**Kick-off: tracked bomb-disposal robot with an arm**

Our clearance teams need a remote-controlled tracked robot that inspects and disrupts suspect devices while the operator stays back. We will build 15 a year for our own crews and repair them in our own depots.

**Getting there**
- At most 720 mm wide. With the arm aside, it can shorten to 950 mm for corridor corners.
- 8 km/h on hard ground, with 90 mm clear under the hull.
- Stairs of 30° with 180 mm risers.
- 51.5 kg ready to work, tool included.

**Working**
- Hold 5 kg level, 1.5 m ahead of the hull.
- Lift 5 kg beside it, 0.8 m from its centreline.
- Raise the jaws 2 m above the ground.
- Jaws open 130 mm and grip with 150 N.
- Carry our recoilless water-jet disruptor (about 1 kg, barrel 42 mm across, neck 30 mm) ready to fire while the jaws stay usable.
- Day and night views ahead, behind and of the jaws.

**Power and safety**
- 29 V supply, 2.5 hours at a mean draw of 250 W.
- If the stop is pressed or control is lost, everything stays where it is, load included.
- IP65: it works in rain and dust.

**Upkeep**
- A crew changes the battery on the spot in five minutes with hand tools, without lifting the robot.
- A depot can replace one failed arm joint without scrapping the links beside it.

Our shop mills, turns, welds, cuts and folds sheet, and prints plastics. Regular suppliers cast, mould, forge, extrude, spin, cut gears, harden, coat and assemble circuit boards.

# The design

## What the brief turns into

Reach sets the arm. I put the shoulder 127 mm behind the hull's nose and 450 mm up. Links of 590, 500 and 370 mm, and 421 mm from wrist bend to grip, put the load 1.88 m from the shoulder.

The payload alone asks 5 × 9.81 × 1.88 = 92 Nm there. With the arm's own weight I estimate 244 Nm. That moment sizes the shoulder, and it also tries to tip a light robot on its nose.

## Choices that shape the robot

| Question | Options | Outcome |
|---|---|---|
| Running gear | Wheels only | A 165 mm radius cannot roll up a 180 mm riser |
| | Full-length tracks, plus flippers and wheels | 645 + 2 × 60 = 765 mm wide; the limit is 720 |
| | **Four tracked flippers, removable wheels outside** | 645 mm wide |
| Flipper drive | One motor each | Two more gearmotors, 1.2 kg each |
| | **One motor per end** | Left and right move together |
| Not tipping forward | Ballast | About 60 kg amidships |
| | **Front flippers down as props** | No added mass |
| Arm joints | Worm gearmotors | Half a degree of play is 16 mm at the jaws |
| | **Strain wave cartridges with hollow shafts** | Little play, and the cable runs inside |

## Wheels and flippers on one axis

The wheel's 25 mm axle runs inside the hollow flipper hub, so a wheel comes off with one knob. The 330 mm tyres give 107 mm under the belly.

**Drive.** Each side has one 350 W gearmotor at 30:1 in all. It gives 0.8 × 30 × 0.85 = 20 Nm, 45 Nm at peak. A belt inside the hull drives the side's other axle. At 960°/s the tyres make 10 km/h.

**Stairs.** A 30° flight asks 59 × 9.81 × 0.5 = 289 N. On the tracks' 103.5 mm radius that is 15 Nm a side, within the rating. On tyres it is 24 Nm, above it, so stairs are climbed on the tracks. Each flipper's lower run is flat for only 176 mm between its outer rollers, against 360 mm from one step edge to the next, so at times a flipper has no edge under that flat run. How far the robot then drops has to be worked out before the climb is tested; the remedy would be a longer flat run.

**Flippers.** The arm's 244 Nm, less the 45 × 9.81 × 0.21 = 93 Nm with which the rest of the robot resists, leaves about 150 Nm for the front pair, and more as long as the rear wheels still carry load: on the outer rollers, 0.34 m ahead of the axle, 77 N stays on the rear wheels and the pair needs 150 + 77 × 0.49 = 188 Nm. The motor gives 0.3 × 216 × 4.02 × 0.68 = 177 Nm, too little there, so the propping angle or the gearing must be settled before release. A friction limiter set to 80 Nm on the cross shaft slips at 80 × 46/18 = 204 Nm, so a fall does not break teeth. The encoder sits after the limiter, so slip does not lose the angle.

**Axle.** With the whole 630 N on one wheel, bending at the keyway is 630 × 94 / 1,252 = 47 MPa. The keyway's notch about doubles that, still below the 160 MPa or so that 7075 endures in rotating bending. The load from drops isn't worked out yet.

## An arm that folds beside itself

Each link lies beside the last, 66 mm over, so the elbows turn 150° or more each way.

| Joint | Needs | Rated | Brake holds |
|---|---|---|---|
| Shoulder | 244 Nm | 276 | 2.2 × 160 = 352 |
| Elbow | 141 | 150 | 1.4 × 160 = 224 |
| Second elbow | 70 | 108 | 1.4 × 120 = 168 |
| Wrist bend | 29 | 33 | 0.5 × 120 = 60 |

The needs are estimates with 5 kg at full level reach. Turret and wrist roll use the same cartridge family, in three sizes altogether.

Spring pins take the torque from each flexspline. The elbow peaks at 229 Nm, and three pins would shear at 3 × 5,620 × 0.014 = 236 Nm. So it has six, as do the second elbow and the turret at 217 Nm: 2 × 236 = 472 Nm. The shoulder has six as well, since three would shear at 3 × 8,770 × 0.019 = 500 Nm, too near its 430 Nm peak; six hold 1,000 Nm. The two wrist joints peak at 60 Nm and keep three: 3 × 3,160 × 0.010 = 95 Nm.

The turret bearing carries the whole tilting moment. A 60 × 90 × 13 mm crossed roller bearing holds 24 kN × 0.075 / 2 = 900 Nm, twice the shoulder's 430 Nm peak.

The tubes are 54 × 1.6 mm. At 244 Nm the lower one sees 244,000 / 3,350 = 73 MPa. Its bending alone lets the jaws sag about 23 mm; the operator steers by camera, so I accept that.

## Jaws and disruptor together

A self-locking M10 screw pulls a slider that rocks two cranks. The pads open 150 mm. From 2,300 N on the slider, each pad gets 1,150 × 13.3 / 74.3 = 205 N when nearly closed, which is the weakest position.

The disruptor lies 120 mm beside the roll axis, so the open jaws roll past it. It slides back 35 mm against two 150 N dampers. The remaining 300 N, 116 mm from the wrist bend, makes 35 Nm, or 43 Nm where the empty wrist's own 29 − 21 = 8 Nm adds to it: above that joint's rating, below its 60 Nm peak. Fired square to a raised, straight arm, it would put up to 300 × 1.58 = 474 Nm on the shoulder, whose brake holds 352. So the tool is fired with empty jaws and the barrel nearly in line with the arm. Its control unit has a lock, which the computer holds open over CAN only while the gripper's encoder shows fully open jaws and the barrel's line passes within 0.35 m of the shoulder and both elbows.

The recoil then adds at most 300 × 0.35 = 105 Nm to what the level, empty arm asks. That makes 244 − 92 + 105 = 257 Nm at the shoulder, 141 − 63 + 105 = 183 at the elbow and 70 − 39 + 105 = 136 at the second elbow, where the brakes hold 352, 224 and 168. On a straight arm reaching ahead, the wrist may turn the muzzle 25° up and 2° down.

## Fifteen a year: no dies

| Pieces | Material | Process, and what it asks |
|---|---|---|
| Hull | 6061 | Milled from one plate; both sides' bearing bores lie in one piece |
| Deck | 7075 | Milled; pocketed to 1.5 mm, solid under screws |
| Joint blocks, tool arm | 7075 | Milled; the blocks are open to the cutter |
| Drive and roller axles, hubs, cross shafts | 7075 | Turned |
| Idler axles | stainless 303 | Turned |
| Cartridge parts | 7075, 6061 | Turned; pilots centre them |
| Gears | 16MnCr5 | Hobbed, case hardened; bores or pilots ground |
| Outer flipper plates | 7075 | Laser-cut flat, seats reamed |
| Inner flipper plates | 7075 | Milled, with 7.5 mm ribs |
| Sprockets, idlers, rollers | acetal | Milled or turned |
| Rim halves | 5052 | Spun on one mandrel |
| Arm tubes | 6061 | Sawn drawn tube |
| Rounded covers, mast shells | PA12 | Sintered; no tool |
| Lids, hatch, tray | 5052 | Laser-cut |

I buy the gearmotors, strain wave sets, frameless motors, brakes, bearings, tracks, tyres, cameras, radio and servo drives.

## Power, cable and stopping

A 700 Wh pack gives 700 / 250 = 2.8 hours. The stop button or the computer's watchdog opens a contactor, and every friction brake then closes; the jaw screw holds by itself.

One 4 mm cable with power, data and video runs from joint to joint through the hollow shafts and tubes. A slip ring lets the wrist roll without end.

## Building and servicing

1. Floor units and cross shafts go into the open hull.
2. Each corner is pressed together on the bench and enters from outside. Gears, belts and drive motors follow.
3. The deck closes the hull, and the electronics tray rises through the belly.
4. Flippers, turret, mast and arm follow, then gripper, tool, wheels and battery.

Each joint cartridge is tested on the bench and slides out of its housing whole. For the battery, six screws are eased a turn. The hatch slides 8 mm until their heads meet its keyholes, and the 72 mm high pack comes out under the 107 mm belly.

## Verdict against the brief

| Target | Verdict |
|---|---|
| 720 mm wide | Met: 645 mm |
| 950 mm long | Met: 820 mm, flippers upright |
| 8 km/h; 90 mm clearance | Met on wheels: 10 km/h; 107 mm |
| 30° stairs | Open: 176 mm of flat track for edges 360 mm apart; to be worked out, then tested |
| 51.5 kg | **Missed**: about 59 kg by estimate; question to the buyer: is that acceptable, or which target may shrink to save 7.5 kg? |
| 5 kg, 1.5 m ahead | Arm met by calculation: 1.75 m; the front flippers as props are open, with up to 188 Nm on a rated 177, and are to be tested |
| 5 kg, 0.8 m to the side | To be tested; estimate 0.9 m on wheels, but only 0.6 m on tracks, which misses; question to the buyer: must 0.8 m also hold with the wheels off? |
| Jaws 2 m up | Met: 2.3 m |
| 130 mm, 150 N | Met: 150 mm, 205 N |
| Disruptor ready beside the jaws | Carried; firing to be tested, and only with empty jaws and nearly in line with the arm; question to the buyer: can the crews work within these limits? |
| Camera views | Met: cameras in both hull ends and under the wrist, with LEDs, and on the mast, with a lamp |
| 2.5 h at 250 W, 29 V | Met with a new pack: 2.8 h; an aged or cold one to be tested |
| Holds when stopped | Arm met by brake ratings; drive and flipper brakes to be tested |
| IP65 | To be tested |
| Battery in five minutes | To be tested |
| Joint replaced alone | Met |
| 15 a year | Met: no dies |

**Trade-offs, and what stays open**
- About 154 Nm (59.1 × 9.81 × 0.265) tips it sideways on wheels. The computer must stop the arm at a margin of 1.25, and sooner on tracks.
- The elbow has only 6% in hand at full reach, on estimated weights, so its load there must be measured. At the 1.5 m asked, with the second elbow bent to shorten the reach, it needs 141 − 5 × 9.81 × 0.25 = 129 Nm, which leaves 16%.
- Tyres and tracks share an axle but not a radius, so one scrubs when both touch.
- With the wheels off, the axle ends still span 561 mm.
- No track covers the belly between the axles, so a sharp crest can ground it; the sums for the stairs must include their top edge.
- Front and rear flippers cannot both fold inward.

Whether the flexsplines of the shoulder, both elbows and the turret can take six pin holes has to be settled with their maker. That holds up the release of the model that follows, as do the front flippers' propping angle or gearing and the buyer's answers on weight, on the side lift and on the limits for firing.

design.py (build123d, millimetres) builds the pieces and their assembly, and ends with product, the parts list, where each made piece names the folder of its shop programs. Part 1 of 5:

FILE: design.py
"""Tracked EOD robot: a hull with four flipper tracks and add-on wheels, a six-axis arm with gripper and water-jet tool, a camera mast."""

from contextlib import contextmanager
from math import acos, asin, atan2, cos, degrees, hypot, pi, radians, sin, tan
from types import SimpleNamespace as Sizes

from build123d import *


# ---------------------------------------------------------------- fits and standards
FIT = 0.03  # a pilot is this much smaller than its bore
PRESS = 0.04  # a pressed shaft is this much larger than its bore
MILLED_FIT = 0.1  # the same where the pilot or the bore is milled
BEARING_GRIP = 0.02  # a ball bearing is this much larger than its seat (N7)
JOURNAL_GRIP = 0.01  # a journal is this much larger than the bore of its bearing (k5)
DOWEL_GRIP = 0.02  # a dowel is this much larger than the hole that holds it
DOWEL_POSITION, PILOT_POSITION = 0.02, 0.03  # zones for their axes, where reamed dowel holes stand round a close turned pilot
DOWEL_LENGTH = {3: 12, 4: 12, 5: 16, 6: 16}
SPRING_PIN_WALL, SPRING_PIN_SLOT = {3: 0.6, 4: 0.8, 5: 1}, 0.5  # ISO 8752, for holes of the nominal size, H12; the slot as fitted
PINCH = 0.1  # a clamp meets its bearing ring this much before its own face lands
GASKET, GASKET_GAP, GASKET_WIDE = 1.5, 1, 1.7  # closed-cell foam is squeezed by a third when the metal faces meet
LEAD_IN = 0.5
CLEAR = {2.5: 2.9, 3: 3.4, 4: 4.5, 5: 5.5, 6: 6.6, 8: 9}  # ISO 273 clearance holes
PITCH = {2.5: 0.45, 3: 0.5, 4: 0.7, 5: 0.8, 6: 1, 8: 1.25, 10: 1.5}
CAP_HEAD = {2.5: (4.5, 2.5), 3: (5.5, 3), 4: (7, 4), 5: (8.5, 5), 6: (10, 6)}  # ISO 4762: across, high
BUTTON_HEAD = {3: (5.7, 1.65), 4: (7.6, 2.2), 5: (9.5, 2.75), 6: (10.5, 3.3), 8: (14, 4.4)}  # ISO 7380
SUNK_HEAD = 2.24  # ISO 10642: head over thread diameter
SOCKET = {2.5: 2, 3: 2.5, 4: 3, 5: 4, 6: 5, 8: 6}
TAPPING, TAPPING_PILOT = 2.9, 2.3
KEYS = {4: (4, 2.5, 1.8), 5: (5, 3, 2.3), 8: (7, 4, 3.3)}  # DIN 6885 by width: height, depth in the shaft, depth in the hub
KEYWAY_CORNER, RECESS_CORNER = 0.5, 0.762  # in hardened hubs; the latter is a 0.03 inch cutter's
BEARINGS = {"6001": (12, 28, 8), "6802": (15, 24, 5), "6804": (20, 32, 7), "6805": (25, 37, 7), "6810": (50, 65, 7), "6905": (25, 42, 9), "F688": (8, 16, 5)}  # ISO 15
BIG_CORNER, SMALL_CORNER = 10, 4.2  # what the large and the small end mill leave in a pocket

# ---------------------------------------------------------------- pose
DROOP = 7.5  # flippers below level
TURRET_ANGLE = -19
LINK_ANGLES = (55, 125, 204, 180)  # lower link, middle link, forearm and wrist, from rearward over the top
JAW_ANGLE = 8

# ---------------------------------------------------------------- hull
WHEELBASE, AXLE_Z = 490, 165
HULL_LENGTH, HULL_WIDTH = 720, 270
BELLY_Z, RIM_Z, DECK_Z = 107, 213, 220
HULL_CORNER, SIDE_WALL, END_WALL, FLOOR = 14, 6, 3, 2.5
FLOOR_Z = BELLY_Z + FLOOR
SIDE_POCKETS, SIDE_POCKET_Z, SIDE_POCKET_DEPTH = ((6, 146), (304, 342)), (127, 199), 3.5
DECK_SKIN, TURRET_SKIN, DECK_PAD = 1.5, 3.5, 6
DECK_UNDER = RIM_Z + GASKET_GAP
DECK_SCREWS = [(s * x, t * (HULL_WIDTH / 2 - 4.5)) for x in (50, 145, 298) for s in (1, -1) for t in (1, -1)] + [(s * (HULL_LENGTH / 2 - 4.5), y) for s in (1, -1) for y in (-80, 0, 80)]
BAY, BAY_FRAME, BAY_FRAME_Z = (196, 136), (214, 158), BELLY_Z + 15  # opening in the belly for battery, boards and belts
HATCH, HATCH_SIZE, HATCH_REBATE, HATCH_SLIDE, KEYHOLE = 1.9, (204, 163), 2.5, 8, 8.2
HATCH_Z = BELLY_Z + 5  # hatch, strap and screw heads all lie above the belly's skin
HATCH_SCREWS = [(x, y) for x in (-70, 0, 70) for y in (-75, 75)]
BATTERY, BATTERY_SCREWS = (172, 132, 72), [(x, y) for x in (-60, 60) for y in (-45, 45)]
STRAP, STRAP_SCREWS = (20, 0.8), BATTERY_SCREWS[2:]
DOCK = Sizes(x=(87, 107), y=38, wide=32, high=14, blade=(7, 14, 8), screws=103, pitch=22, thread=7.6)
TRAY, TRAY_HANG, TRAY_SCREWS = 1.52, 25, [(x, y) for x in (-91, 91) for y in (-60, 60)]
TRAY_Z = DECK_UNDER - TRAY_HANG - TRAY
STANDOFF_HOLE, STANDOFF_HEIGHT = 4.2, 6
POWER_BOARD, POWER_BOARD_X, BOARD = (96, 124), -38, 1.6
POWER_BOARD_SCREWS = [(x, y) for x in (-43, 43) for y in (-57, 57)]
POWER_PLUGS = {"supply": (28, 52), "contactor": (-4, 52), "front drives": (-40, 40), "payload": (-40, 4), "arm": (-38, -21), "stop": (28, -54), "computer": (40, 0)}
COMPUTER, COMPUTER_X, COMPUTER_SCREWS = (66, 104, 18), 52, [(x, y) for x in (-28, 28) for y in (-47, 47)]
SERVO_DRIVE, SERVO_DRIVE_Y, SERVO_DRIVE_X = (72, 44, 18), 24, 238
RADIO, CONTACTOR, SIDE_BAY_Y = (110, 24, 62), (70, 26, 48), 113
FUSE_BLOCK, FUSE_BLOCK_X = (56, 24, 34), 70
FOOT_PITCH, BRACKET_PITCH = 44, 38  # between the two screws under a bought unit, and under a drive bracket
FLIPPER_FEET = (-9, 21)  # the screws under a flipper bracket, from the motor toward the cross shaft
READ_HEAD, READ_HEAD_PITCH, READ_HEAD_Y = (30, 14, 38), 20, 8
DRIVE_CAMERA, DRIVE_CAMERA_Z, DRIVE_CAMERA_PITCH, DRIVE_CAMERA_LEAD = (84, 22, 18), 199, 72, 22
PANEL = {"Stop button": (238, -28, 22), "Main switch": (238, 28, 22), "Vent": (160, 45, 12), "Charge socket": (160, -10, 16), "Antenna": (343, -104, 12)}  # x, y, fine thread
PANEL_PITCH = 1.5
ANTENNA_BASE_Z, ANTENNA_TIP_Z = 308, 692
PORT_AT, GLAND_HOLE, GLAND_PCD, GROMMET_HOLE = (-110, 0), 15, 5.4, 7
TURRET_O_RING, O_RING_REBATE = (105, 1.5), (108.6, 1.15)  # squeezed by 23%

# ---------------------------------------------------------------- a corner; W is measured outward from the robot's middle plane
CARRIER_SPIGOT, CARRIER_SMALL, CARRIER_FLANGE = 75, 26, 4
CARRIER_IN_W, CARRIER_OUT_W = 115, 145
CARRIER_SCREWS = [(44 * cos(radians(a)), s * 44 * sin(radians(a))) for a in (45, 120) for s in (1, -1)] + [(-85, 0)]
SEAL = 5
HUB_COLLAR, HUB_FLANGE, HUB_FLANGE_W, HUB_PLATE_PCD, HUB_GEAR_PCD = 54, 80, 147, 66, 43.5
GEAR_DOWEL, GEAR_WEB, FLIPPER_GEAR_HOLE, PILOT_ROOT = 4, 3, 10, 0.5
CARRIER_BUSH = Sizes(bore=15, d=17, length=12, flange=23, thick=1)  # ISO 3547
AXLE_D, AXLE_COLLAR, AXLE_IN_W, AXLE_THREAD = 25, 28, 64, 24
AXLE_BEARINGS, AXLE_BEARINGS_W = ("6805", "6905"), (117, 147)
SLEEVE = 13
PULLEY_W, PULLEY_TEETH, PULLEY_D, INNER_BELT = 77, 22, 68.2, (16, 2)  # AT10
BELT_W = PULLEY_W + 3 + INNER_BELT[0] / 2
TENSIONER = Sizes(x=129, drop=8, travel=8, wide=26, pitch=16)
FLIPPER_MODULE, FLIPPER_GEAR_TEETH, CROSS_PINION_TEETH, FLIPPER_GEAR_W = 2, 46, 18, (102, 114)
MOTOR_MODULE, MOTOR_PINION_TEETH, AXLE_GEAR_TEETH, CLUTCH_GEAR_TEETH = 1.5, 28, 60, 44
BACKLASH, GEAR_FACE, AXLE_GEAR_HOLE, AXLE_GEAR_RECESS = 0.15, 10, 16, (36, 80)
MOTOR_PINION, CROSS_PINION = Sizes(face=12, hub=22, length=20), Sizes(face=13, hub=27, length=26)
CROSS_OFFSET = FLIPPER_MODULE * (FLIPPER_GEAR_TEETH + CROSS_PINION_TEETH) / 2
CROSS_X = WHEELBASE / 2 - CROSS_OFFSET
DRIVE_MOTOR_X = WHEELBASE / 2 + MOTOR_MODULE * (MOTOR_PINION_TEETH + AXLE_GEAR_TEETH) / 2
FLIPPER_MOTOR_X = CROSS_X - MOTOR_MODULE * (MOTOR_PINION_TEETH + CLUTCH_GEAR_TEETH) / 2
CROSS_BAR, CROSS_BORE, CROSS_KEY = 17.462, 17.5, 25  # 11/16 inch drawn bar
CROSS_BUSH, CROSS_BUSH_Z = 19.844, (-6.5, 1.5)  # 25/32 inch; from the gearmotor's face
GEARMOTOR = Sizes(d=52, head=62, tail=(44, 28), pilot=32, pcd=44, shaft=12, shoulder=11)
DRIVE_MOTOR, FLIPPER_MOTOR = (76, 47), (60, 42)  # flat motors between gearhead and brake: across, long
DRIVE_MOTOR_W, FLIPPER_MOTOR_W, MOTOR_BRACKET, BRACKET_THREAD = 52, 10, (54, 8), 13
BRACKET_WALL_SCREWS = (-20, 34)  # above the axles
LIMITER = Sizes(d=50, seat=36, flange=10, nut=41)
CLUTCH_W = FLIPPER_MOTOR_W + GEARMOTOR.shoulder + 1

# ---------------------------------------------------------------- flipper; u runs from the axle to the tip, v up
FLIPPER_LENGTH, TRACK_W, TRACK_WIDTH = 419, 174, 54  # the length at which a track of 61 pitches is taut
SPROCKET_R, SPROCKET_GAPS, SPROCKET_HOLE, LANE = 102, 30, 14, 18
IDLER_WRAP, IDLER_SPOKES = 42, 10
TRACK_BACK, CLEAT, LUG = 3, (8, 8.5), (7, 5)  # cleat and lug: long, high
TRACK_PITCHES, GUIDE_RIB, GUIDE_GAP = 61, 4, 4.6  # a rib on sprocket and idler runs between the two rows of lugs
ROLLER_R, ROLLER_WIDTH, ROLLER_BORE, ROLLER_BOSS = 26, 11, 7.4, 0.5
ROLLER_BEARING, ROLLER_FLANGE = BEARINGS["F688"], (18, 1.1)
ROLLER_JOURNAL, ROLLER_SEAT = ROLLER_BEARING[0] + 0.007, ROLLER_BEARING[1] - 0.014  # k5 and N7
ROLLERS = [(203 + 84 * k, -100 + 26 * k) for k in range(3)]
INNER_PLATE, RIB_DEPTH, OUTER_PLATE, PLATE_GAP = 2.5, 10, 1.9, 20
INNER_PLATE_W, RIB_W = (TRACK_W - PLATE_GAP / 2 - thick for thick in (INNER_PLATE, RIB_DEPTH))
OUTER_PLATE_W = TRACK_W + PLATE_GAP / 2
ROLLER_SPAN = INNER_PLATE + PLATE_GAP + OUTER_PLATE + 2 * ROLLER_FLANGE[1]
TOP_SLOPE = asin((SPROCKET_R - IDLER_WRAP) / FLIPPER_LENGTH)


def under_track(u, drop):
    """The point that lies drop below the track's upper run."""
    return u, (SPROCKET_R - drop - u * sin(TOP_SLOPE)) / cos(TOP_SLOPE)


GUIDE_SCREWS = [under_track(u, 11) for u in (150, 215, 280, 335)]
BAR_SCREWS = [((a[0] + b[0]) / 2, (a[1] + b[1]) / 2) for a, b in zip(ROLLERS, ROLLERS[1:])]
PLATE_NOSE = [(*under_track(350, 2), 8), (368, 11, 10), (436, 11, 10.5), (436, -11, 10.5), (378, -11, 8), (388, -57, 12), (196, -116, 14)]
PLATE_WINDOWS = [[(122, 22, 5), (205, 22, 5), (*under_track(205, 25), 5), (*under_track(122, 25), 5)], [(218, 22, 5), (290, 22, 5), (*under_track(290, 25), 5), (*under_track(218, 25), 5)],
                 [(212, -3, 6), (290, -3, 6), (290, 11, 6), (212, 11, 6)], [(215, -14, 6), (290, -14, 6), (290, -38, 6), (215, -62, 6)],
                 [(122, -48, 6), (172, -48, 6), (172, -88, 6), (122, -72, 6)], [(304, -22, 6), (352, -22, 6), (352, 0, 6), (340, 26, 6), (304, 31, 6)]]
PLATE_HOLES = [(140, -12, 36), (186, -22, 22), (186, 6, 12)]
IDLER_TRAVEL = 8
PLATE_RIBS = [(-39, 25, 33), (*under_track(112, 7), 40), (*under_track(341, 7), 3), (*under_track(341, 15), 3), (*under_track(300, 15), 5), (300, 14, 3), (117, 14, 5), (117, -85, 4), (-39, -25, 33)]
RIB_BAY = [(117, 20), (294, 20), under_track(294, 15), under_track(117, 15)]
ROOT_WINDOWS = [[(36, 20), (111, 20), (111, 73), (24, 41)], [(39, 14), (111, 14), (111, -76), (20, -41), (41, -12)]]

# ---------------------------------------------------------------- wheel, 13 x 5.00-6
TYRE_R, TYRE_WIDTH, TYRE_LUGS, TYRE_LUG = 165, 114, 14, 9
DRIVE_HUB = Sizes(pilot=38, flange=68, thick=7, boss=35, length=58, pcd=54, set_screw=46, flats=50)
HUB_START_W = TRACK_W - LANE / 2
AXLE_END_W = HUB_START_W + 2 * DRIVE_HUB.length
RIM, BEAD_GRIP, RIM_BOLT_PCD = 1.9, 1.6, 94
WHEEL_W = AXLE_END_W - LANE + RIM
RIM_DISH = [(DRIVE_HUB.pilot / 2 + 0.2, 0), (55, 0), (66, 22), (74, 27), (74.5, 43), (86, 44), (89, 50)]  # the visible face, from the bolted disc outward
VALVE = (60.5, 11, 11.5)  # radius, height in the dish, hole for a TR13 stem
WHEEL_TURNS = {(-1, -1): 4, (1, -1): 8, (-1, 1): 0, (1, 1): 0}  # in sprocket pitches

# ---------------------------------------------------------------- arm
TURRET_X, TURRET_FACE_Z, SHOULDER_Z, SHOULDER_FACE_Y = -233, 346, 450, 62
LINK_LENGTHS = (590, 500, 370)
ROLL_FACE = 165  # from the wrist bend to the roll joint's face
TUBE_D, TUBE_WALL = 53.975, 1.6  # 2 1/8 inch drawn tube
SPIGOT, SPIGOT_BORE, SPIGOT_LENGTH, SPIGOT_SCREW = 50.5, 44, 45, 24
TUBE_SIDE, JOINT_GAP = 28, 10  # from a block's face to its tube's axis; the slot between two blocks
BLOCK_WALL, BLOCK_BOSS, LID, COVER_SKIN, BRACKET_FLOOR = 2.5, 7.8, 1.52, 1.5, 3.5
ELBOW_VENT_Z = -72
SPIGOT_ROOT = (35, 6)  # a spigot's bore is narrower this far from its root
ELBOW = Sizes(corners=[(66, 34), (30, 52), (-36, 52), (-52, 36)], screws=[(46.6, 40), (-41.7, 41.7)], deep=99, cover=33, front=8, end=8)
WRIST = Sizes(corners=[(58, 32), (24, 42), (-28, 42), (-42, 28)], screws=[(40, 33.8), (-32.7, 32.7)], deep=75, cover=33, front=7, end=BLOCK_WALL)
TURRET_BASE = Sizes(d=106, bore=101.5, top=10, foot=140, foot_high=4, spigot=105, pcd=125)
TURRET_PLATE = Sizes(z=(380, 388), neck=88, well=59, step=5, pockets=[(-62, 80, -72, -46), (50, 95, -42, 22), (-71, -50, -42, 22), (78, 95, 26, 54)])
SHOULDER_BLOCK = Sizes(half=61, waist=46, deep=34, wall=3, foot=73, foot_high=9)
SHOULDER_SCREWS = [(s * 67, SHOULDER_FACE_Y - y) for s in (1, -1) for y in (10, 19, 28)]
SHOULDER_ROWS = [(-78, -58, 452, 18), (-76, -66, 478, 34), (-70, -78, 503, 48), (-58, -86, 513, 56), (-40, -90, 515, 58), (46, -90, 515, 58), (64, -86, 511, 55), (92, -69, 488, 42), (100, -60, 476, 32), (103, -54, 455, 18)]  # x, near side, top, roundness
SHOULDER_COVER_SCREWS, SHOULDER_COVER_Z, SHOULDER_COVER_THREAD = (-22, 28), 383, 9
SHOULDER_WING_SCREWS = [(-70, 410, -78), (-70, 472, -76), (-46, 506, -46), (48, 506, 48), (92, 468, 100), (95, 404, 103)]  # x, z, and the x where the boss meets the shell
SHOULDER_GASKET, SKIRT_SEAL, SKIRT_PLAY = 3.5, 3, 0.05
SHELL, SHELL_SEAM = 2.2, 0.4  # sintered covers
PEDESTAL_ROWS = [(-310, 56, 282, 8), (-292, 72, 322, 16), (-289, 74, 362, 23), (-146, 80, 362, 27), (-96, 76, 338, 24), (-50, 62, 294, 14), (-44, 58, 280, 10)]  # x, half width, top, facet
PEDESTAL_SCREWS = [(x, s * y) for x, y in ((-270, 81), (-212, 83), (-110, 83)) for s in (1, -1)]
PORTS = [(-32, 250), (-2, 262), (28, 250)]
WRIST_BODY = Sizes(corners=[(-42, -26), (-26, -42), (26, -42), (38, -20), (58, -20), (68, -38), (ROLL_FACE, -38), (ROLL_FACE, 60), (-18, 60), (-42, 36)], wide=76, front=8, roof=7,
                   screws=[(-31.7, -31.7), (-27.7, 45.7), (70, 56.7), (ROLL_FACE - 4, 56), (98, -35), (ROLL_FACE - 4, -34)])  # +y is down
ROLL_SIDE = JOINT_GAP + WRIST_BODY.wide / 2
WRIST_CAMERA = (49, 16, 40)  # below the roll axis, thread, lens ahead of the roll joint
WRIST_GROMMET = (48, -20, 62)

# Joint cartridges by strain wave size; z = 0 is the housing's face and +z the output
CARTRIDGE = {
    32: Sizes(d=110, inner=89, cross=(80, 96, 8), nose=88, ring=126, ring_pcd=118, ring_n=12, pins=(60, 120, 240, 300), pin=4, out_pcd=66, out_m=5, out_n=6, dowel=6, boss=52, boss_pcd=38, boss_m=5,
              cup=81, end=50, spline=14, pcd=100, m=5, stator=31, rotor=60, bearing="6804", shaft_bore=14, tube=(12.7, 0.9), brake=19.5),
    25: Sizes(d=85, inner=69, cross=(60, 76, 8), nose=66, ring=101, ring_pcd=93, ring_n=8, pins=(0, 90, 180, 270), pin=4, out_pcd=48, out_m=5, out_n=6, dowel=5, boss=40, boss_pcd=28, boss_m=4,
              cup=62, end=42, spline=10, pcd=77, m=4, stator=25, rotor=46, bearing="6804", shaft_bore=14, tube=(12.7, 0.9), brake=14.5),
    17: Sizes(d=60, inner=47, cross=(40, 51, 5), nose=44, ring=75, ring_pcd=67, ring_n=6, pins=(60, 240), pin=3, out_pcd=32, out_m=3, out_n=6, dowel=3, boss=27, boss_pcd=20, boss_m=3,
              cup=42, end=32, spline=7, pcd=54, m=3, stator=18, rotor=31, bearing="6802", shaft_bore=10.5, tube=(9.525, 0.9), brake=11.5),
}
RACE_Z, CASE_Z, RING_Z, FLANGE_Z, BOSS_Z, PILOT = 4, 5, 9.5, 7, -5, 1.5
BRAKE_D, BRAKE_PCD, JOINT_BOARD, JOINT_BOARD_PCD, JOINT_BOARD_HOLE, BOARD_GAP = 43, 37, 58, 50, 11, 5.5
RING_COUNTERBORE, FLUTE_LAND, FLAT = 6, 5, 0.8
X_RING, X_RING_GROOVE, X_RING_Z = 1.78, (1.6, 2), 7.4  # cord; groove depth and width, for 10% squeeze
X_RINGS = {44: "031", 66: "038", 88: "043"}  # AS568 by the shaft that they run on
MAGNET_GAP, ROTOR_MAGNET, OUTPUT_MAGNET = 1.4, (32, 27.5), (18, 1.8)  # from the board; outside and inside; outside and thickness
LEAD_HOLE, LEAD_ANGLE, PLUG_R, PLUG_HIGH, DOWEL_ANGLES = 4.2, 60, 24.5, 8, (30, 150, 210)  # the output's dowels fit one way only
BOARD_TURN, PLUG_ANGLES, AUX_ANGLE, BRAKE_LEAD = 30, (-60, 180), -28, (19.5, 215)  # bus in and out; the brake lead by radius and angle
for size, c in CARTRIDGE.items():
    c.core, c.sunk, c.mount, c.shoulder, c.ring_m, c.ring_sink = size, 0, 0, c.cross[1] - 3, 3, 3
    c.shaft, c.seat, c.race = BEARINGS[c.bearing]
    c.cable_way = round(c.tube[0] + 3)
    c.front = -c.end - PILOT - 1.5  # front motor bearing
    c.winding = c.front - c.race - 1  # where the stator begins
    c.rear = c.winding - c.stator  # rear motor bearing
    c.back = c.rear - c.race - 1.5  # the brake's seat
    c.shield = c.back if c.d < 70 else c.rear - PILOT - 3.5  # under the long screws' heads
    c.board = c.back - c.brake - BOARD_GAP
    c.lead = (c.inner / 2 - 3) * cos(radians(LEAD_ANGLE)), (c.inner / 2 - 3) * sin(radians(LEAD_ANGLE))
CORES = tuple(CARTRIDGE)
# The turret carries the whole arm's tilting moment, so the size 25 gear and motor lie sunk behind a heavy bearing: C0 24 kN holds 900 N m, twice the shoulder's peak
CARTRIDGE["25T"] = Sizes(**vars(CARTRIDGE[25]) | dict(cross=(60, 90, 13), shoulder=82, sunk=5, mount=-12, ring=106, ring_pcd=97, ring_n=12, ring_m=4, ring_sink=0, pins=(60, 120, 240, 300)))
SLIP_RING = Sizes(d=12.5, flange=26, pcd=20, length=18, rise=10)

# ---------------------------------------------------------------- gripper; z along the tool from the roll joint's face
GRIPPER_D, GRIPPER_WALL, HEAD_Z, HEAD_SPIGOT, HEAD_FLANGE = 70, 2, 92, 8, 4
JAW_PIVOT, JAW_OFFSET, JAW_LINK, JAW_ARM = (29, 119), (16, -10), 75, 16
JAW_RANGE = (-8, 60)
JAW_MIDDLE = sum(JAW_RANGE) / 2
JAW_PIN, JAW_THICK, JAW_PLAY, CHEEK, TONGUE = 5, 16, 0.2, 5, 6
JAW_WIDE = JAW_THICK + JAW_PLAY + 2 * CHEEK
PAD, NOTCH = (14, 3), Sizes(at=52, flank=17.5, angle=20, corner=7.5)  # a vee across each finger keeps a pipe from swinging
PAD_X, FINGER_LENGTH, GRIP_AT = -(JAW_PIVOT[0] + JAW_LINK * sin(radians(JAW_RANGE[0]))) + PAD[1], 86, 62
SPINDLE = Sizes(d=10, lead=1.5, motor=32, length=62, pcd=26, end=140)  # M10, since the slider is tapped
SLIDER, SLIDER_FORK, FINGER_FORK = (41, 16), 7.3, 8

# ---------------------------------------------------------------- tool and forearm fittings
TOOL_AT, TOOL_TILT = (213, 91), 7  # the yoke's middle: ahead of and above the wrist bend
TOOL_SIDE = 120  # beside the roll axis, so that the wide open jaws roll past the barrel
YOKE = Sizes(thick=34, half=28, buffers=50, barrel=42, thread=16, hole=13, rod=8)
CROSSHEAD, RECOIL, BARREL_NECK, BREECH_LEAD = 10, 35, 30, -98  # the barrel runs back in the yoke against two dampers
TOOL_ARM, TOOL_FOOT = 8, 6
TOOL_FOOT_SCREWS = [(x, ROLL_SIDE + z) for x in (112, 146) for z in (-24, 24)]
YOKE_SCREWS, YOKE_THREAD = [(0, -18), (0, 18)], 12
SADDLE_U, SADDLE_LENGTH, SADDLE_WALL, SADDLE_SPLIT, SADDLE_EAR = 219, 48, 3.5, 0.5, 33.5
ARM_CAMERA_AT, ARM_CAMERA, CAMERA_ARM, CAMERA_PLUG = (164, 76, -46), (54, 42, 40), 5, 16  # it looks past the lamp
LAMP_AT, LAMP_TILT, LAMP_D = (256, 59), 9, 42
TOOL_UNIT_V, TOOL_UNIT_U, TOOL_UNIT_D = -48, (92, 272), 34
GROMMET_U = 118
THUMB_SCREW, KNOB_INSERT = Sizes(m=6, length=12, head=24, high=5), (8, 9.5)  # DIN 653; across and long
SLEEVE_KNOB_U, SLEEVE_BOSS = 142, 18

# ---------------------------------------------------------------- mast; heights above the deck
MAST_AT = (8, -78)
MAST_FOOT = Sizes(d=26, high=90, flange=44, pcd=35, socket=45, bore=9, plunger=76)
POST_D, POST_WALL, POST_TOP, PLUNGER_HOLE = 14.287, 2, 203, 3.1
PAN_Z, PAN_TOP, PAN_D, REAR_CAMERA_Z, TILT_Z = 185, 256, 56, 224, 340
SERVO = Sizes(d=36, length=24, flange=49, pcd=42.5, out=32, out_pcd=24, high=6, bore=7)
FORK_ARM, FORK_CABLE_Z = 11, TILT_Z - 50
HEAD = Sizes(nose=-69, step=-27, rear=30, half=26, near=-38, far=35, lens=15)
MAST_CAMERA = (86, 32, 38)
HEAD_SCREWS = [(y, z) for y in (HEAD.near + 4, HEAD.far - 4) for z in (-22, 22)]


# ================================================================ modelling helpers
CUT = Mode.SUBTRACT
SIDE = Plane.XZ  # x and z as drawn; heights run along -y


def circle_of(n, pcd, start=0):
    return [(pcd / 2 * cos(radians(start + 360 * k / n)), pcd / 2 * sin(radians(start + 360 * k / n))) for k in range(n)]


def pair(pitch, at=(0, 0)):
    return [(at[0] - pitch / 2, at[1]), (at[0] + pitch / 2, at[1])]


def both_sides(points):
    """An outline from its upper half."""
    return points + [(p[0], -p[1], *p[2:]) for p in reversed(points)]


def outline(points, r=0):
    """A polygon's sketch; each corner is rounded by its third number, or by r."""
    if sum(a[0] * b[1] - b[0] * a[1] for a, b in zip(points, [*points[1:], points[0]])) < 0:
        points = points[::-1]
    with BuildSketch(mode=Mode.PRIVATE) as sketch:
        Polygon(*[p[:2] for p in points], align=None)
        for p in points:
            if radius := (p[2] if len(p) > 2 else r):
                fillet(sketch.vertices().sort_by_distance((p[0], p[1], 0))[0], radius)
    return sketch.sketch


def box(x0, x1, y0, y1, r=0):
    return outline([(x0, y0), (x1, y0), (x1, y1), (x0, y1)], r)


def centred(w, h, r=0):
    return box(-w / 2, w / 2, -h / 2, h / 2, r)


def discs(spots, d):
    with BuildSketch(mode=Mode.PRIVATE) as sketch:
        with Locations(*spots):
            Circle(d / 2)
    return sketch.sketch


def hexagon(across):
    return outline(circle_of(6, across / cos(pi / 6)))


def wrap_edges(circles, grow=0):
    """Arcs and tangents round circles (x, y, r) that are listed anticlockwise."""
    ways = [atan2(b[1] - a[1], b[0] - a[0]) - acos((a[2] - b[2]) / hypot(b[0] - a[0], b[1] - a[1])) for a, b in zip(circles, [*circles[1:], circles[0]])]
    edges = []
    for k, c in enumerate(circles):
        on = lambda circle, a: (circle[0] + (circle[2] + grow) * cos(a), circle[1] + (circle[2] + grow) * sin(a))
        start, sweep = ways[k - 1], (ways[k] - ways[k - 1]) % (2 * pi)
        edges += [Edge.make_three_point_arc(on(c, start), on(c, start + sweep / 2), on(c, start + sweep)), Edge.make_line(on(c, ways[k]), on(circles[(k + 1) % len(circles)], ways[k]))]
    return edges


def wrap(circles, grow=0):
    return Sketch() + Face(Wire(wrap_edges(circles, grow)))


def grown(sketch, by):
    return Sketch() + [Face(face.outer_wire().offset_2d(by)) for face in sketch.faces()]


def pocket(sketch, r):
    """What a cutter of radius r clears of a sketch."""
    return grown(grown(sketch, -r), r)


def filled(sketch, r):
    """What a cutter of radius r leaves standing round a sketch."""
    return grown(grown(sketch, r), -r)


def slab(sketch, z0, z1, mode=Mode.ADD, on=Plane.XY):
    """Extrudes a sketch between two heights over a plane."""
    extrude([on.offset(z0) * face for face in sketch.faces()], amount=z1 - z0, dir=on.z_dir, mode=mode)


def bores(spots, d, z0, z1, on=Plane.XY):
    slab(discs(spots, d), z0, z1, CUT, on)


def eased(profile, by):
    """An (r, z) outline with its square outside corners chamfered."""
    turning = sum(a[0] * b[1] - b[0] * a[1] for a, b in zip(profile, [*profile[1:], profile[0]]))
    points = []
    for before, here, after in zip([profile[-1], *profile], profile, [*profile[1:], profile[0]]):
        a, b = Vector(before) - Vector(here), Vector(after) - Vector(here)
        if by and here[0] > 0 and abs(a.dot(b)) < 1e-6 and b.cross(a).Z * turning > 0 and min(a.length, b.length) > 2.4 * by:
            points += [tuple(Vector(here) + way.normalized() * by)[:2] for way in (a, b)]
        else:
            points.append(here)
    return points


def turn(profile, ease=LEAD_IN, mode=Mode.ADD, on=Plane.XY, at=(0, 0)):
    """Revolves (r, z) points about a plane's normal."""
    origin = on.from_local_coords(at)
    section = Plane(origin, x_dir=on.x_dir, z_dir=-on.y_dir)
    revolve(section * outline(eased(profile, ease)), Axis(origin, on.z_dir), mode=mode)


def steps(*lengths):
    """(r, z) points along lengths (diameter, from z, to z)."""
    return [(d / 2, z) for d, z0, z1 in lengths for z in (z0, z1)]


def ring(outer, bore, z0, z1, ease=0, **where):
    turn(steps((outer, z0, z1), (bore, z1, z0)), ease, **where)


def boss(d, root, tip, **where):
    """A round spigot with a lead-in at its tip."""
    back = LEAD_IN if root > tip else -LEAD_IN
    turn([(0, root), (d / 2, root), (d / 2, tip + back), (d / 2 - LEAD_IN, tip), (0, tip)], 0, **where)


def seat(d, mouth, floor, **where):
    """A bore with a lead-in at its mouth."""
    inward = LEAD_IN if floor > mouth else -LEAD_IN
    turn([(0, mouth), (d / 2 + LEAD_IN, mouth), (d / 2, mouth + inward), (d / 2, floor), (0, floor)], 0, CUT, **where)


def countersinks(spots, m, mouth, floor, on=Plane.XY):
    head, inward = SUNK_HEAD * m / 2 + 0.05, 1 if floor > mouth else -1
    section = SIDE * outline([(0, mouth), (head, mouth), (CLEAR[m] / 2, mouth + inward * (head - CLEAR[m] / 2)), (CLEAR[m] / 2, floor), (0, floor)])
    hole = Solid.revolve(section.face(), 360, Axis.Z)
    add([on.location * Pos(*spot) * hole for spot in spots], mode=CUT)


def hub_keyway(bore, width, z0, z1, corner=0):
    slab(outline(both_sides([(0, width / 2, 0), (bore / 2 + KEYS[width][2], width / 2, corner)])), z0, z1, CUT)


def key_outline(width, z0, z1):
    """A round-ended key on the YZ plane."""
    return wrap([(0, z0 + width / 2, width / 2), (0, z1 - width / 2, width / 2)])


def shaft_keyway(d, width, z0, z1):
    slab(key_outline(width, z0, z1), d / 2 - KEYS[width][1], d, CUT, Plane.YZ)


def teeth(module, count):
    """Involute teeth, 20 degrees, with one tooth on +x."""
    pitch = module * count / 2
    base, tip, root = pitch * cos(radians(20)), pitch + module + 0.05, pitch - 1.25 * module
    involute = lambda r: tan(acos(min(base / r, 1))) - acos(min(base / r, 1))
    half = lambda r: (pi * module / 2 - BACKLASH) / (2 * pitch) + involute(pitch) - involute(r)
    low = max(base, root + 0.4 * module)
    flank = [(root, min(half(low) + 0.3 * module / root, 0.9 * pi / count))] + [(r, half(r)) for r in (low + (tip - low) * k / 4 for k in range(5))]
    flank.insert(1, (root + 0.15 * module, half(low) + 0.07 * module / root))
    on, edges = lambda r, a: Vector(r * cos(a), r * sin(a)), []
    for k in range(count):
        a, b = 2 * pi * k / count, 2 * pi * (k + 1) / count
        up, down = [on(r, a - h) for r, h in flank], [on(r, a + h) for r, h in reversed(flank)]
        edges += [Edge.make_three_point_arc(*up[:3]), Edge.make_three_point_arc(*up[2::2]), Edge.make_three_point_arc(up[-1], on(tip, a), down[0]), Edge.make_three_point_arc(*down[:5:2]),
                  Edge.make_three_point_arc(*down[4:]), Edge.make_three_point_arc(down[-1], on(root, (a + b) / 2), on(root, b - flank[0][1]))]
    return Sketch() + Face(Wire(edges))


def tip_d(module, count):
    return module * (count + 2)


def cut_teeth(module, count, z0, z1):
    slab(teeth(module, count), z0 - 10, z1 + 10, Mode.INTERSECT)


def gasket(shape):
    """Drawn at its free thickness, standing on the face that it is stuck to."""
    with BuildPart() as part:
        slab(shape, 0, GASKET)
    return part.part


def copies_of(sketch, count):
    return Sketch() + [face.rotate(Axis.Z, 360 * k / count) for k in range(count) for face in sketch.faces()]


# ================================================================ hull
def hull_plan():
    return centred(HULL_LENGTH, HULL_WIDTH, HULL_CORNER)


def hull_room():
    return pocket(centred(HULL_LENGTH - 2 * END_WALL, HULL_WIDTH - 2 * SIDE_WALL) - discs(DECK_SCREWS, 10), BIG_CORNER)


def floor_screws():
    """Countersunk screws that hold units on the floor, as {unit: (thread, spots)}."""
    ends = lambda pitch, x, y: [p for s in (1, -1) for p in pair(pitch, (s * x, s * y))]
    return {"drive motor": (4, ends(BRACKET_PITCH, DRIVE_MOTOR_X, DRIVE_MOTOR_W + MOTOR_BRACKET[1] / 2)),
            "flipper motor": (5, [(s * (FLIPPER_MOTOR_X + u), -s * (FLIPPER_MOTOR_W + flipper_foot_z())) for s in (1, -1) for u in FLIPPER_FEET]),
            "tensioner": (4, ends(TENSIONER.pitch, TENSIONER.x, (PLATE_GAP + MOTOR_BRACKET[1]) / 2 - BELT_W)),
            "servo drive": (3, ends(FOOT_PITCH, SERVO_DRIVE_X, SERVO_DRIVE_Y) + ends(FOOT_PITCH, SERVO_DRIVE_X, -SERVO_DRIVE_Y)),
            "side bay": (3, ends(FOOT_PITCH, 0, SIDE_BAY_Y) + pair(FOOT_PITCH, (FUSE_BLOCK_X, SIDE_BAY_Y))), "read head": (3, ends(READ_HEAD_PITCH, CROSS_X, READ_HEAD_Y))}


def flipper_foot_z():
    return (CROSS_BUSH_Z[0] + MOTOR_BRACKET[1]) / 2


def wall_screws(end):
    """Where an end wall holds its drive motor's bracket, as (y, z)."""
    return [(end * (DRIVE_MOTOR_W + MOTOR_BRACKET[1] / 2), AXLE_Z + rise) for rise in BRACKET_WALL_SCREWS]


def bay_frame():
    """The frame round the belly's opening, with a pad at each end for a flipper motor's bracket."""
    (x, y), tip = (v / 2 for v in BAY_FRAME), FLIPPER_MOTOR_X + MOTOR_BRACKET[0] / 2 + 1
    near, far = (-FLIPPER_MOTOR_W - z for z in (CROSS_BUSH_Z[0] - 1, MOTOR_BRACKET[1] + 1))
    half = [(x, -y, 6), (x, far, BIG_CORNER), (tip, far, 3), (tip, near, 3), (x, near, BIG_CORNER), (x, y, 6)]
    return outline(half + [(-u, -v, r) for u, v, r in half])


def bay_opening(grow=0):
    return centred(BAY[0] + 2 * grow, BAY[1] + 2 * grow, SMALL_CORNER + grow)


def hatch_recess():
    x, y = (v / 2 + 0.5 for v in HATCH_SIZE)
    return box(-x - HATCH_SLIDE, x, -y, y, BIG_CORNER)


def dock_screws():
    return [(DOCK.screws, DOCK.y + s * DOCK.pitch / 2) for s in (1, -1)]


def make_hull():
    side = HULL_WIDTH / 2
    with BuildPart() as hull:
        slab(hull_plan(), BELLY_Z, RIM_Z)
        slab(hull_room(), FLOOR_Z, RIM_Z, CUT)
        slab(discs(DECK_SCREWS, DECK_PAD), RIM_Z, DECK_UNDER)
        slab(bay_frame(), FLOOR_Z, BAY_FRAME_Z)
        slab(filled(bay_frame() + grown(hatch_recess(), FLOOR), BIG_CORNER), FLOOR_Z, HATCH_Z + FLOOR)
        slab(hatch_recess(), BELLY_Z, HATCH_Z, CUT)
        slab(bay_opening(), HATCH_Z, BAY_FRAME_Z, CUT)
        slab(bay_opening(HATCH_REBATE), HATCH_Z, HATCH_Z + GASKET_GAP, CUT)
        bores(HATCH_SCREWS, 4, HATCH_Z, HATCH_Z + 8.5)
        bores(dock_screws(), 3, BAY_FRAME_Z - DOCK.thread, BAY_FRAME_Z)
        bores(DECK_SCREWS, 4, DECK_UNDER - 13, DECK_UNDER)
        for m, spots in floor_screws().values():
            countersinks(spots, m, BELLY_Z, BAY_FRAME_Z)
        for t in (1, -1):
            slab(Sketch() + [box(s * x0, s * x1, *SIDE_POCKET_Z, BIG_CORNER) for x0, x1 in SIDE_POCKETS for s in (1, -1)], t * (side - SIDE_POCKET_DEPTH), t * side, CUT, SIDE)
            bores([(s * (WHEELBASE / 2 + u), AXLE_Z + v) for u, v in CARRIER_SCREWS for s in (1, -1)], 4, t * (side - SIDE_WALL - 4), t * side, SIDE)
            for s in (1, -1):
                seat(CARRIER_SPIGOT, t * side, t * (side - SIDE_WALL - 4), on=SIDE, at=(s * WHEELBASE / 2, AXLE_Z))
                seat(CARRIER_SMALL, t * side, t * (side - SIDE_WALL - 4), on=SIDE, at=(s * CROSS_X, AXLE_Z))
            end = (t * (HULL_LENGTH / 2 - END_WALL), t * HULL_LENGTH / 2)
            bores(pair(DRIVE_CAMERA_PITCH, (0, DRIVE_CAMERA_Z)), 3, *end, Plane.YZ)
            bores([(t * DRIVE_CAMERA_LEAD, DRIVE_CAMERA_Z)], GROMMET_HOLE, *end, Plane.YZ)
            bores(wall_screws(t), CLEAR[4], *end, Plane.YZ)
    return hull.part


def make_deck_gasket():
    return gasket(hull_plan() - hull_room() - discs(DECK_SCREWS, DECK_PAD))


def mast_screws():
    return [(MAST_AT[0] + x, MAST_AT[1] + y) for x, y in circle_of(3, MAST_FOOT.pcd, 90)]


def turret_screws():
    return [(TURRET_X + x, y) for x, y in circle_of(8, TURRET_BASE.pcd, 22.5)]


def make_deck():
    """A plate that is pocketed from beneath, solid under everything that screws into it, and thicker round the turret."""
    edge = HULL_WIDTH / 2 - 11
    turret = [(-349, -306, -edge, edge), (-300, -166, 90, edge), (-300, -166, -edge, -90)]
    rooms = [(-160, -120, -edge, edge), *((-160, -97, s * y0, s * y1) for y0, y1 in ((14, 74), (92, edge)) for s in (1, -1)), (-85, -20, -edge, edge), (-14, 85, -52, edge), (34, 85, -edge, -58), (97, 142, -edge, edge),
             (148, 216, -edge, -26), (148, 216, 60, edge), (178, 216, -20, 54), (222, 256, -edge, -48), (222, 256, 48, edge), (262, 349, -88, edge), (262, 330, -edge, -94)]
    with BuildPart() as deck:
        slab(hull_plan(), DECK_UNDER, DECK_Z)
        for boxes, skin in ((turret, TURRET_SKIN), (rooms, DECK_SKIN)):
            slab(Sketch() + [box(*room, BIG_CORNER) for room in boxes], DECK_UNDER, DECK_Z - skin, CUT)
        bores([(TURRET_X, 0)], TURRET_BASE.spigot, DECK_UNDER, DECK_Z)
        bores([(TURRET_X, 0)], O_RING_REBATE[0], DECK_Z - O_RING_REBATE[1], DECK_Z)
        bores(turret_screws(), 6, DECK_UNDER, DECK_Z)
        countersinks(DECK_SCREWS, 4, DECK_Z, DECK_UNDER)
        bores(mast_screws() + PEDESTAL_SCREWS, 4, DECK_UNDER, DECK_Z)
        bores(TRAY_SCREWS, 3, DECK_UNDER, DECK_Z)
        bores([MAST_AT, PORT_AT], GLAND_HOLE, DECK_UNDER, DECK_Z)
        for x, y, thread in PANEL.values():
            bores([(x, y)], thread, DECK_UNDER, DECK_Z)
    return deck.part


def gland_holes():
    return circle_of(3, GLAND_PCD, -120)


def make_deck_grommet():
    """Seals round three 3 mm cables, and opens to take them with their plugs on; drawn as it sits, squeezed, without its slits"""
    under = DECK_UNDER - DECK_Z
    with BuildPart() as grommet:
        turn(steps((GLAND_HOLE, under, 0), (GLAND_HOLE + 4, 0, 2)) + [(0, 2), (0, under)], 0)
        bores(gland_holes(), 3, under, 2)
    return grommet.part


def make_battery_hatch():
    """Its six screws stay in the hull. With each eased by a turn the pack still hangs on them, until the strap pulls it off its dock and the heads pass the keyholes."""
    with BuildPart() as hatch:
        slab(centred(*HATCH_SIZE, BIG_CORNER), 0, HATCH)
        slab(Sketch() + [wrap([(x, y, CLEAR[4] / 2), (x + HATCH_SLIDE, y, CLEAR[4] / 2)]) for x, y in HATCH_SCREWS], 0, HATCH, CUT)
        bores([(x + HATCH_SLIDE, y) for x, y in HATCH_SCREWS], KEYHOLE, 0, HATCH)
        bores(BATTERY_SCREWS, CLEAR[4], 0, HATCH)
    return hatch.part


def make_battery_strap():
    (x, y), (wide, thick) = STRAP_SCREWS[1], STRAP
    with BuildPart() as strap:
        slab(box(x - wide / 2, x + wide / 2, -y - wide / 2, y + wide / 2, 2), 0, thick)
        bores(STRAP_SCREWS, CLEAR[4], 0, thick)
    return strap.part


def make_hatch_gasket():
    return gasket(bay_opening(HATCH_REBATE) - bay_opening())


def tray_standoffs():
    return [(POWER_BOARD_X + x, y) for x, y in POWER_BOARD_SCREWS] + [(COMPUTER_X + x, y) for x, y in COMPUTER_SCREWS]


def make_tray():
    """Hangs under the deck, and drops out through the belly with both boards on it."""
    with BuildPart() as tray:
        slab(centred(BAY[0] - 4, BAY[1] - 6, 5), 0, TRAY)
        slab(box(-70, -6, -46, 46, 8) + box(32, 72, -38, 38, 8), 0, TRAY, CUT)
        slab(box(DOCK.x[0] - 1, BAY[0], DOCK.y - DOCK.wide / 2 - 1, DOCK.y + DOCK.wide / 2 + 1, 2), 0, TRAY, CUT)  # passes the battery's dock
        bores(TRAY_SCREWS, CLEAR[3], 0, TRAY)
        bores(tray_standoffs(), STANDOFF_HOLE, 0, TRAY)
    return tray.part


def make_power_board():
    with BuildPart() as board:
        slab(centred(*POWER_BOARD), 0, BOARD)
        bores(POWER_BOARD_SCREWS, 3.2, 0, BOARD)
    return board.part


def unit(size, m, spots, depth=6):
    """A bought box that stands on z = 0 with tapped holes beneath."""
    with BuildPart() as part:
        slab(centred(*size[:2], 3), 0, size[2])
        chamfer(part.edges().group_by(Axis.Z)[-1], 1)
        bores(spots, m, 0, depth)
    return part.part


def blade_block(play=0):
    """The blades on the pack's end, in the hull's frame. The dock's sprung contacts bear on both flanks; elsewhere it leaves play."""
    (long, wide, high), middle = DOCK.blade, BAY_FRAME_Z + DOCK.high / 2
    return box(BATTERY[0] / 2, BATTERY[0] / 2 + long + play, DOCK.y - wide / 2, DOCK.y + wide / 2), middle - high / 2 - play, middle + high / 2 + play


def make_battery():
    blades, low, high = blade_block()
    with BuildPart() as battery:
        add(unit(BATTERY, 4, BATTERY_SCREWS, 8))
        slab(blades, low - HATCH_Z, high - HATCH_Z)
    return battery.part


def make_battery_dock():
    with BuildPart() as dock:
        slab(box(*DOCK.x, DOCK.y - DOCK.wide / 2, DOCK.y + DOCK.wide / 2, 2), BAY_FRAME_Z, BAY_FRAME_Z + DOCK.high)
        slab(*blade_block(1), CUT)
        bores(dock_screws(), CLEAR[3], BAY_FRAME_Z, BAY_FRAME_Z + DOCK.high)
    return dock.part


def make_fuse_block():
    return unit(FUSE_BLOCK, 3, pair(FOOT_PITCH))


def make_servo_drive():
    return unit(SERVO_DRIVE, 3, pair(FOOT_PITCH))


def make_radio():
    return unit(RADIO, 3, pair(FOOT_PITCH))


def make_contactor():
    return unit(CONTACTOR, 3, pair(FOOT_PITCH))


def make_read_head():
    return unit(READ_HEAD, 3, pair(READ_HEAD_PITCH))


def make_computer():
    with BuildPart() as computer:
        slab(centred(*COMPUTER[:2], 3), 0, BOARD)
        slab(centred(COMPUTER[0] - 4, COMPUTER[1] - 20, 2), BOARD, COMPUTER[2] - 6)
        for k in range(-3, 4):
            slab(box(8 * k - 1, 8 * k + 1, -36, 36), COMPUTER[2] - 6, COMPUTER[2])
        bores(COMPUTER_SCREWS, 3.2, 0, BOARD)
    return computer.part


def make_drive_camera():
    long, high, deep = DRIVE_CAMERA
    with BuildPart() as camera:
        slab(centred(long, high, 5), 0, 3)
        slab(centred(long - 24, high, 5), 3, deep)
        for x, d in ((0, 14), (-19, 10), (19, 10)):
            seat(d, deep, deep - 2, at=(x, 0))
        bores(pair(DRIVE_CAMERA_PITCH), CLEAR[3], 0, 3)
    return camera.part


def panel_part(name, below, shape):
    """A sealed part that screws into the deck: its thread, and its (r, z) shape above."""
    with BuildPart() as part:
        turn([(0, -below), (PANEL[name][2] / 2, -below), (PANEL[name][2] / 2, 0), *shape], 0)
    return part.part


def make_stop_button():
    return panel_part("Stop button", 30, [(15, 0), (15, 8), (9, 9), (9, 16), (19, 17), (20, 22), (15, 27), (0, 29)])


def make_main_switch():
    with BuildPart() as switch:
        add(panel_part("Main switch", 34, [(16, 0), (16, 5), (12, 9), (0, 9)]))
        slab(centred(30, 7, 3), 9, 23)
    return switch.part


def make_vent():
    return panel_part("Vent", 8, [(8.5, 0), (8.5, 5), (6, 7), (0, 7)])


def make_charge_socket():
    return panel_part("Charge socket", 14, [(11, 0), (11, 3), (9.5, 3), (9.5, 11), (8.5, 12), (0, 12)])


def make_antenna():
    base, tip = ANTENNA_BASE_Z - DECK_Z, ANTENNA_TIP_Z - DECK_Z
    return panel_part("Antenna", 12, [(10, 0), (10, 14), (7, 17), (7, base - 14), (8.5, base - 12), (8.5, base - 2), (5, base + 2), (4.5, base + 60), (4, tip - 3), (2, tip), (0, tip)])


# ================================================================ corner drive; z is W
def make_bearing_carrier():
    """Carries a flipper hub and one end of a cross shaft; its face is bedded in flange sealant."""
    face, cross = HULL_WIDTH / 2, (-CROSS_OFFSET, 0)
    _, big, wide = BEARINGS["6810"]
    mouth = CARRIER_IN_W + CARRIER_BUSH.thick
    with BuildPart() as carrier:
        slab(wrap([(0, 0, 49), (*cross, 26)]), face, face + CARRIER_FLANGE)
        boss(CARRIER_SPIGOT - MILLED_FIT, face, CARRIER_IN_W)
        boss(CARRIER_SMALL - 0.2, face, mouth, at=cross)
        boss(CARRIER_SPIGOT - 3, face + CARRIER_FLANGE, CARRIER_OUT_W)
        bores([(0, 0)], big - 3.5, CARRIER_IN_W, CARRIER_OUT_W)
        seat(big - BEARING_GRIP, CARRIER_IN_W, CARRIER_IN_W + wide)
        seat(big - BEARING_GRIP, CARRIER_OUT_W, CARRIER_OUT_W - SEAL - wide)
        seat(CARRIER_BUSH.d - PRESS, mouth, face + 1, at=cross)
        bores(CARRIER_SCREWS, CLEAR[4], face, face + CARRIER_FLANGE)
    return carrier.part

def make_carrier_bush():
    b = CARRIER_BUSH
    with BuildPart() as bush:
        turn(steps((b.flange, 0, b.thick), (b.d, b.thick, b.length), (b.bore, b.length, 0)), 0.3)
    return bush.part


def gear_dowels():
    return circle_of(3, HUB_GEAR_PCD, 30)


def make_flipper_hub():
    d, (_, small, narrow), large = BEARINGS["6810"][0], BEARINGS[AXLE_BEARINGS[0]], BEARINGS[AXLE_BEARINGS[1]][1]
    collar, inner, outer, end = CARRIER_OUT_W - SEAL, AXLE_BEARINGS_W[0] + narrow + PINCH, AXLE_BEARINGS_W[1], RIB_W + RIB_DEPTH
    with BuildPart() as hub:
        turn(steps((d + JOURNAL_GRIP, CARRIER_IN_W, collar), (HUB_COLLAR, collar, HUB_FLANGE_W), (HUB_FLANGE, HUB_FLANGE_W, RIB_W), (d - MILLED_FIT, RIB_W, end),
                   (large - BEARING_GRIP, end, outer), (small - 3, outer, inner), (small - BEARING_GRIP, inner, CARRIER_IN_W)))
        bores(circle_of(6, HUB_PLATE_PCD), 5, HUB_FLANGE_W, RIB_W)
        bores(circle_of(6, HUB_GEAR_PCD), 4, CARRIER_IN_W, CARRIER_IN_W + 11)
        bores(gear_dowels(), GEAR_DOWEL - DOWEL_GRIP, CARRIER_IN_W, CARRIER_IN_W + 10)
    return hub.part


def gear_pilot():
    """Centres the flipper gear in the hub's bearing seat."""
    return BEARINGS[AXLE_BEARINGS[0]][1] - BEARING_GRIP - FIT


def make_flipper_gear():
    w0, w1 = FLIPPER_GEAR_W
    tip, web, pilot = tip_d(FLIPPER_MODULE, FLIPPER_GEAR_TEETH), w1 - GEAR_WEB, gear_pilot()
    with BuildPart() as gear:
        turn(steps((tip, w0, w1), (HUB_COLLAR, w1, CARRIER_IN_W), (pilot, CARRIER_IN_W, AXLE_BEARINGS_W[0]), (34, AXLE_BEARINGS_W[0], web)) + [(tip / 2 - 9, web)] + steps((tip - 16, web - 1, w0)), 0.3)
        fillet(gear.edges().filter_by_position(Axis.Z, CARRIER_IN_W - 0.01, CARRIER_IN_W + 0.01).filter_by(GeomType.CIRCLE).sort_by(SortBy.RADIUS)[0], PILOT_ROOT)
        bores(circle_of(6, HUB_GEAR_PCD), CLEAR[4], web, CARRIER_IN_W)
        bores(gear_dowels(), GEAR_DOWEL + FIT, web, CARRIER_IN_W)
        bores(circle_of(12, HUB_COLLAR + FLIPPER_GEAR_HOLE + 3, 15), FLIPPER_GEAR_HOLE, web, w1)
        cut_teeth(FLIPPER_MODULE, FLIPPER_GEAR_TEETH, w0, w1)
    return gear.part


def axle_keys():
    """From and to of the keys for pulley and gear, sprocket, and wheel."""
    return [(w, w + 36) for w in (AXLE_IN_W + 2, HUB_START_W + 6, AXLE_END_W - 44)]


def make_axle():
    collar, inner, outer = AXLE_BEARINGS_W[1] + BEARINGS[AXLE_BEARINGS[1]][2], AXLE_IN_W + 0.3, AXLE_END_W - 0.3
    with BuildPart() as axle:
        turn(steps((AXLE_D - FIT, inner, AXLE_BEARINGS_W[0] - 1), (AXLE_D + JOURNAL_GRIP, AXLE_BEARINGS_W[0] - 1, collar), (AXLE_COLLAR, collar, HUB_START_W), (AXLE_D - FIT, HUB_START_W, outer)) + [(0, outer), (0, inner)])
        bores([(0, 0)], 8, inner, inner + AXLE_THREAD)
        bores([(0, 0)], 8, outer - AXLE_THREAD, outer)
        for w0, w1 in axle_keys():
            shaft_keyway(AXLE_D, 8, w0, w1)
    return axle.part


def make_axle_sleeve():
    """Clamps the inner bearing; its lip keeps the belt's dust out of the flipper hub."""
    lip = FLIPPER_GEAR_W[1] - 3.3 - AXLE_BEARINGS_W[0] + SLEEVE
    with BuildPart() as sleeve:
        turn(steps((35.5, 0, lip), (AXLE_COLLAR + 0.5, lip, SLEEVE), (AXLE_D + 0.1, SLEEVE, 0)), 0.3)
    return sleeve.part


def spacer_span():
    return AXLE_BEARINGS_W[0] + BEARINGS[AXLE_BEARINGS[0]][2], AXLE_BEARINGS_W[1]


def make_bearing_spacer():
    """Lies between the inner rings, so that the axle's end screw clamps against the collar and not through the balls."""
    with BuildPart() as spacer:
        ring(AXLE_COLLAR + 0.5, AXLE_D + 0.1, *spacer_span(), 0.2)
    return spacer.part


def make_axle_spacer():
    """Takes the gear's place on the two axles that the belts drive."""
    with BuildPart() as spacer:
        ring(AXLE_D + 11, AXLE_D + 0.1, 0, SLEEVE, 0.3)
        hub_keyway(AXLE_D + 0.1, 8, 0, SLEEVE)
    return spacer.part


def make_axle_gear():
    tip, (hub, rim), floor = tip_d(MOTOR_MODULE, AXLE_GEAR_TEETH), AXLE_GEAR_RECESS, GEAR_FACE - GEAR_WEB
    with BuildPart() as gear:
        turn(steps((tip, 0, GEAR_FACE)) + [(hub / 2 + 1, GEAR_FACE)] + steps((hub, GEAR_FACE + 1, SLEEVE), (AXLE_D, SLEEVE, 0)), 0.3)
        revolve(SIDE * outline([(hub / 2, 0), (rim / 2, 0), (rim / 2, floor, RECESS_CORNER), (hub / 2, floor, RECESS_CORNER)]), Axis.Z, mode=CUT)
        bores(circle_of(8, (hub + rim) / 2, 22.5), AXLE_GEAR_HOLE, 0, GEAR_FACE)
        hub_keyway(AXLE_D, 8, 0, SLEEVE, KEYWAY_CORNER)
        cut_teeth(MOTOR_MODULE, AXLE_GEAR_TEETH, 0, GEAR_FACE)
    return gear.part


def pinion(module, count, sizes, bore, key):
    with BuildPart() as gear:
        turn(steps((tip_d(module, count), 0, sizes.face)) + [(sizes.hub / 2 + 1, sizes.face)] + steps((sizes.hub, sizes.face + 1, sizes.length), (bore, sizes.length, 0)), 0.3)
        hub_keyway(bore, key, 0, sizes.length, KEYWAY_CORNER)
        cut_teeth(module, count, 0, sizes.length)
    return gear.part


def make_motor_pinion():
    return pinion(MOTOR_MODULE, MOTOR_PINION_TEETH, MOTOR_PINION, GEARMOTOR.shaft, 4)


def make_cross_pinion():
    return pinion(FLIPPER_MODULE, CROSS_PINION_TEETH, CROSS_PINION, CROSS_BORE, 5)


def make_clutch_gear():
    """Lies between the torque limiter's linings."""
    with BuildPart() as gear:
        ring(tip_d(MOTOR_MODULE, CLUTCH_GEAR_TEETH), LIMITER.seat, 0, GEAR_FACE, 0.3)
        cut_teeth(MOTOR_MODULE, CLUTCH_GEAR_TEETH, 0, GEAR_FACE)
    return gear.part


def cross_keys():
    return [(w, w + CROSS_KEY) for w in (-FLIPPER_GEAR_W[1], FLIPPER_GEAR_W[1] - CROSS_KEY, CLUTCH_W - 7)]


def make_cross_shaft():
    journal, shoulder, end = CARRIER_BUSH.bore - FIT, CARRIER_IN_W - 0.1, CARRIER_IN_W + CARRIER_BUSH.length
    with BuildPart() as shaft:
        turn(steps((journal, -end, -shoulder), (CROSS_BAR, -shoulder, shoulder), (journal, shoulder, end)) + [(0, end), (0, -end)], 0.3)
        for w0, w1 in cross_keys():
            shaft_keyway(CROSS_BAR, 5, w0, w1)
    return shaft.part


def motor_seat():
    seat(GEARMOTOR.pilot, 0, MOTOR_BRACKET[1])
    countersinks(circle_of(4, GEARMOTOR.pcd, 45), 4, MOTOR_BRACKET[1], 0)


def make_drive_bracket():
    """Stands in the corner between floor and end wall, and is screwed to both."""
    (wide, thick), foot, wall = MOTOR_BRACKET, FLOOR_Z - AXLE_Z, DRIVE_MOTOR_X + END_WALL - HULL_LENGTH / 2
    top = BRACKET_WALL_SCREWS[1] + 6
    with BuildPart() as bracket:
        slab(outline([(wall, foot, 2), (wide / 2, foot, 1), (wide / 2, wide / 2 - 4, 20), (wall + 14, top, 10), (wall, top, 1)]), 0, thick)
        slab(box(-13, 13, foot + 5, -wide / 2 + 3, SMALL_CORNER) + box(wall + 5, -wide / 2 + 3, -12, 26, SMALL_CORNER) + box(wall + 5, -wide / 2 + 1, foot + 5, -28, SMALL_CORNER), 0, thick, CUT)
        motor_seat()
        bores(pair(BRACKET_PITCH, (0, thick / 2)), 4, -foot - BRACKET_THREAD, -foot, SIDE)
        bores([(rise, thick / 2) for rise in BRACKET_WALL_SCREWS], 4, wall, wall + BRACKET_THREAD, Plane.YZ)
    return bracket.part
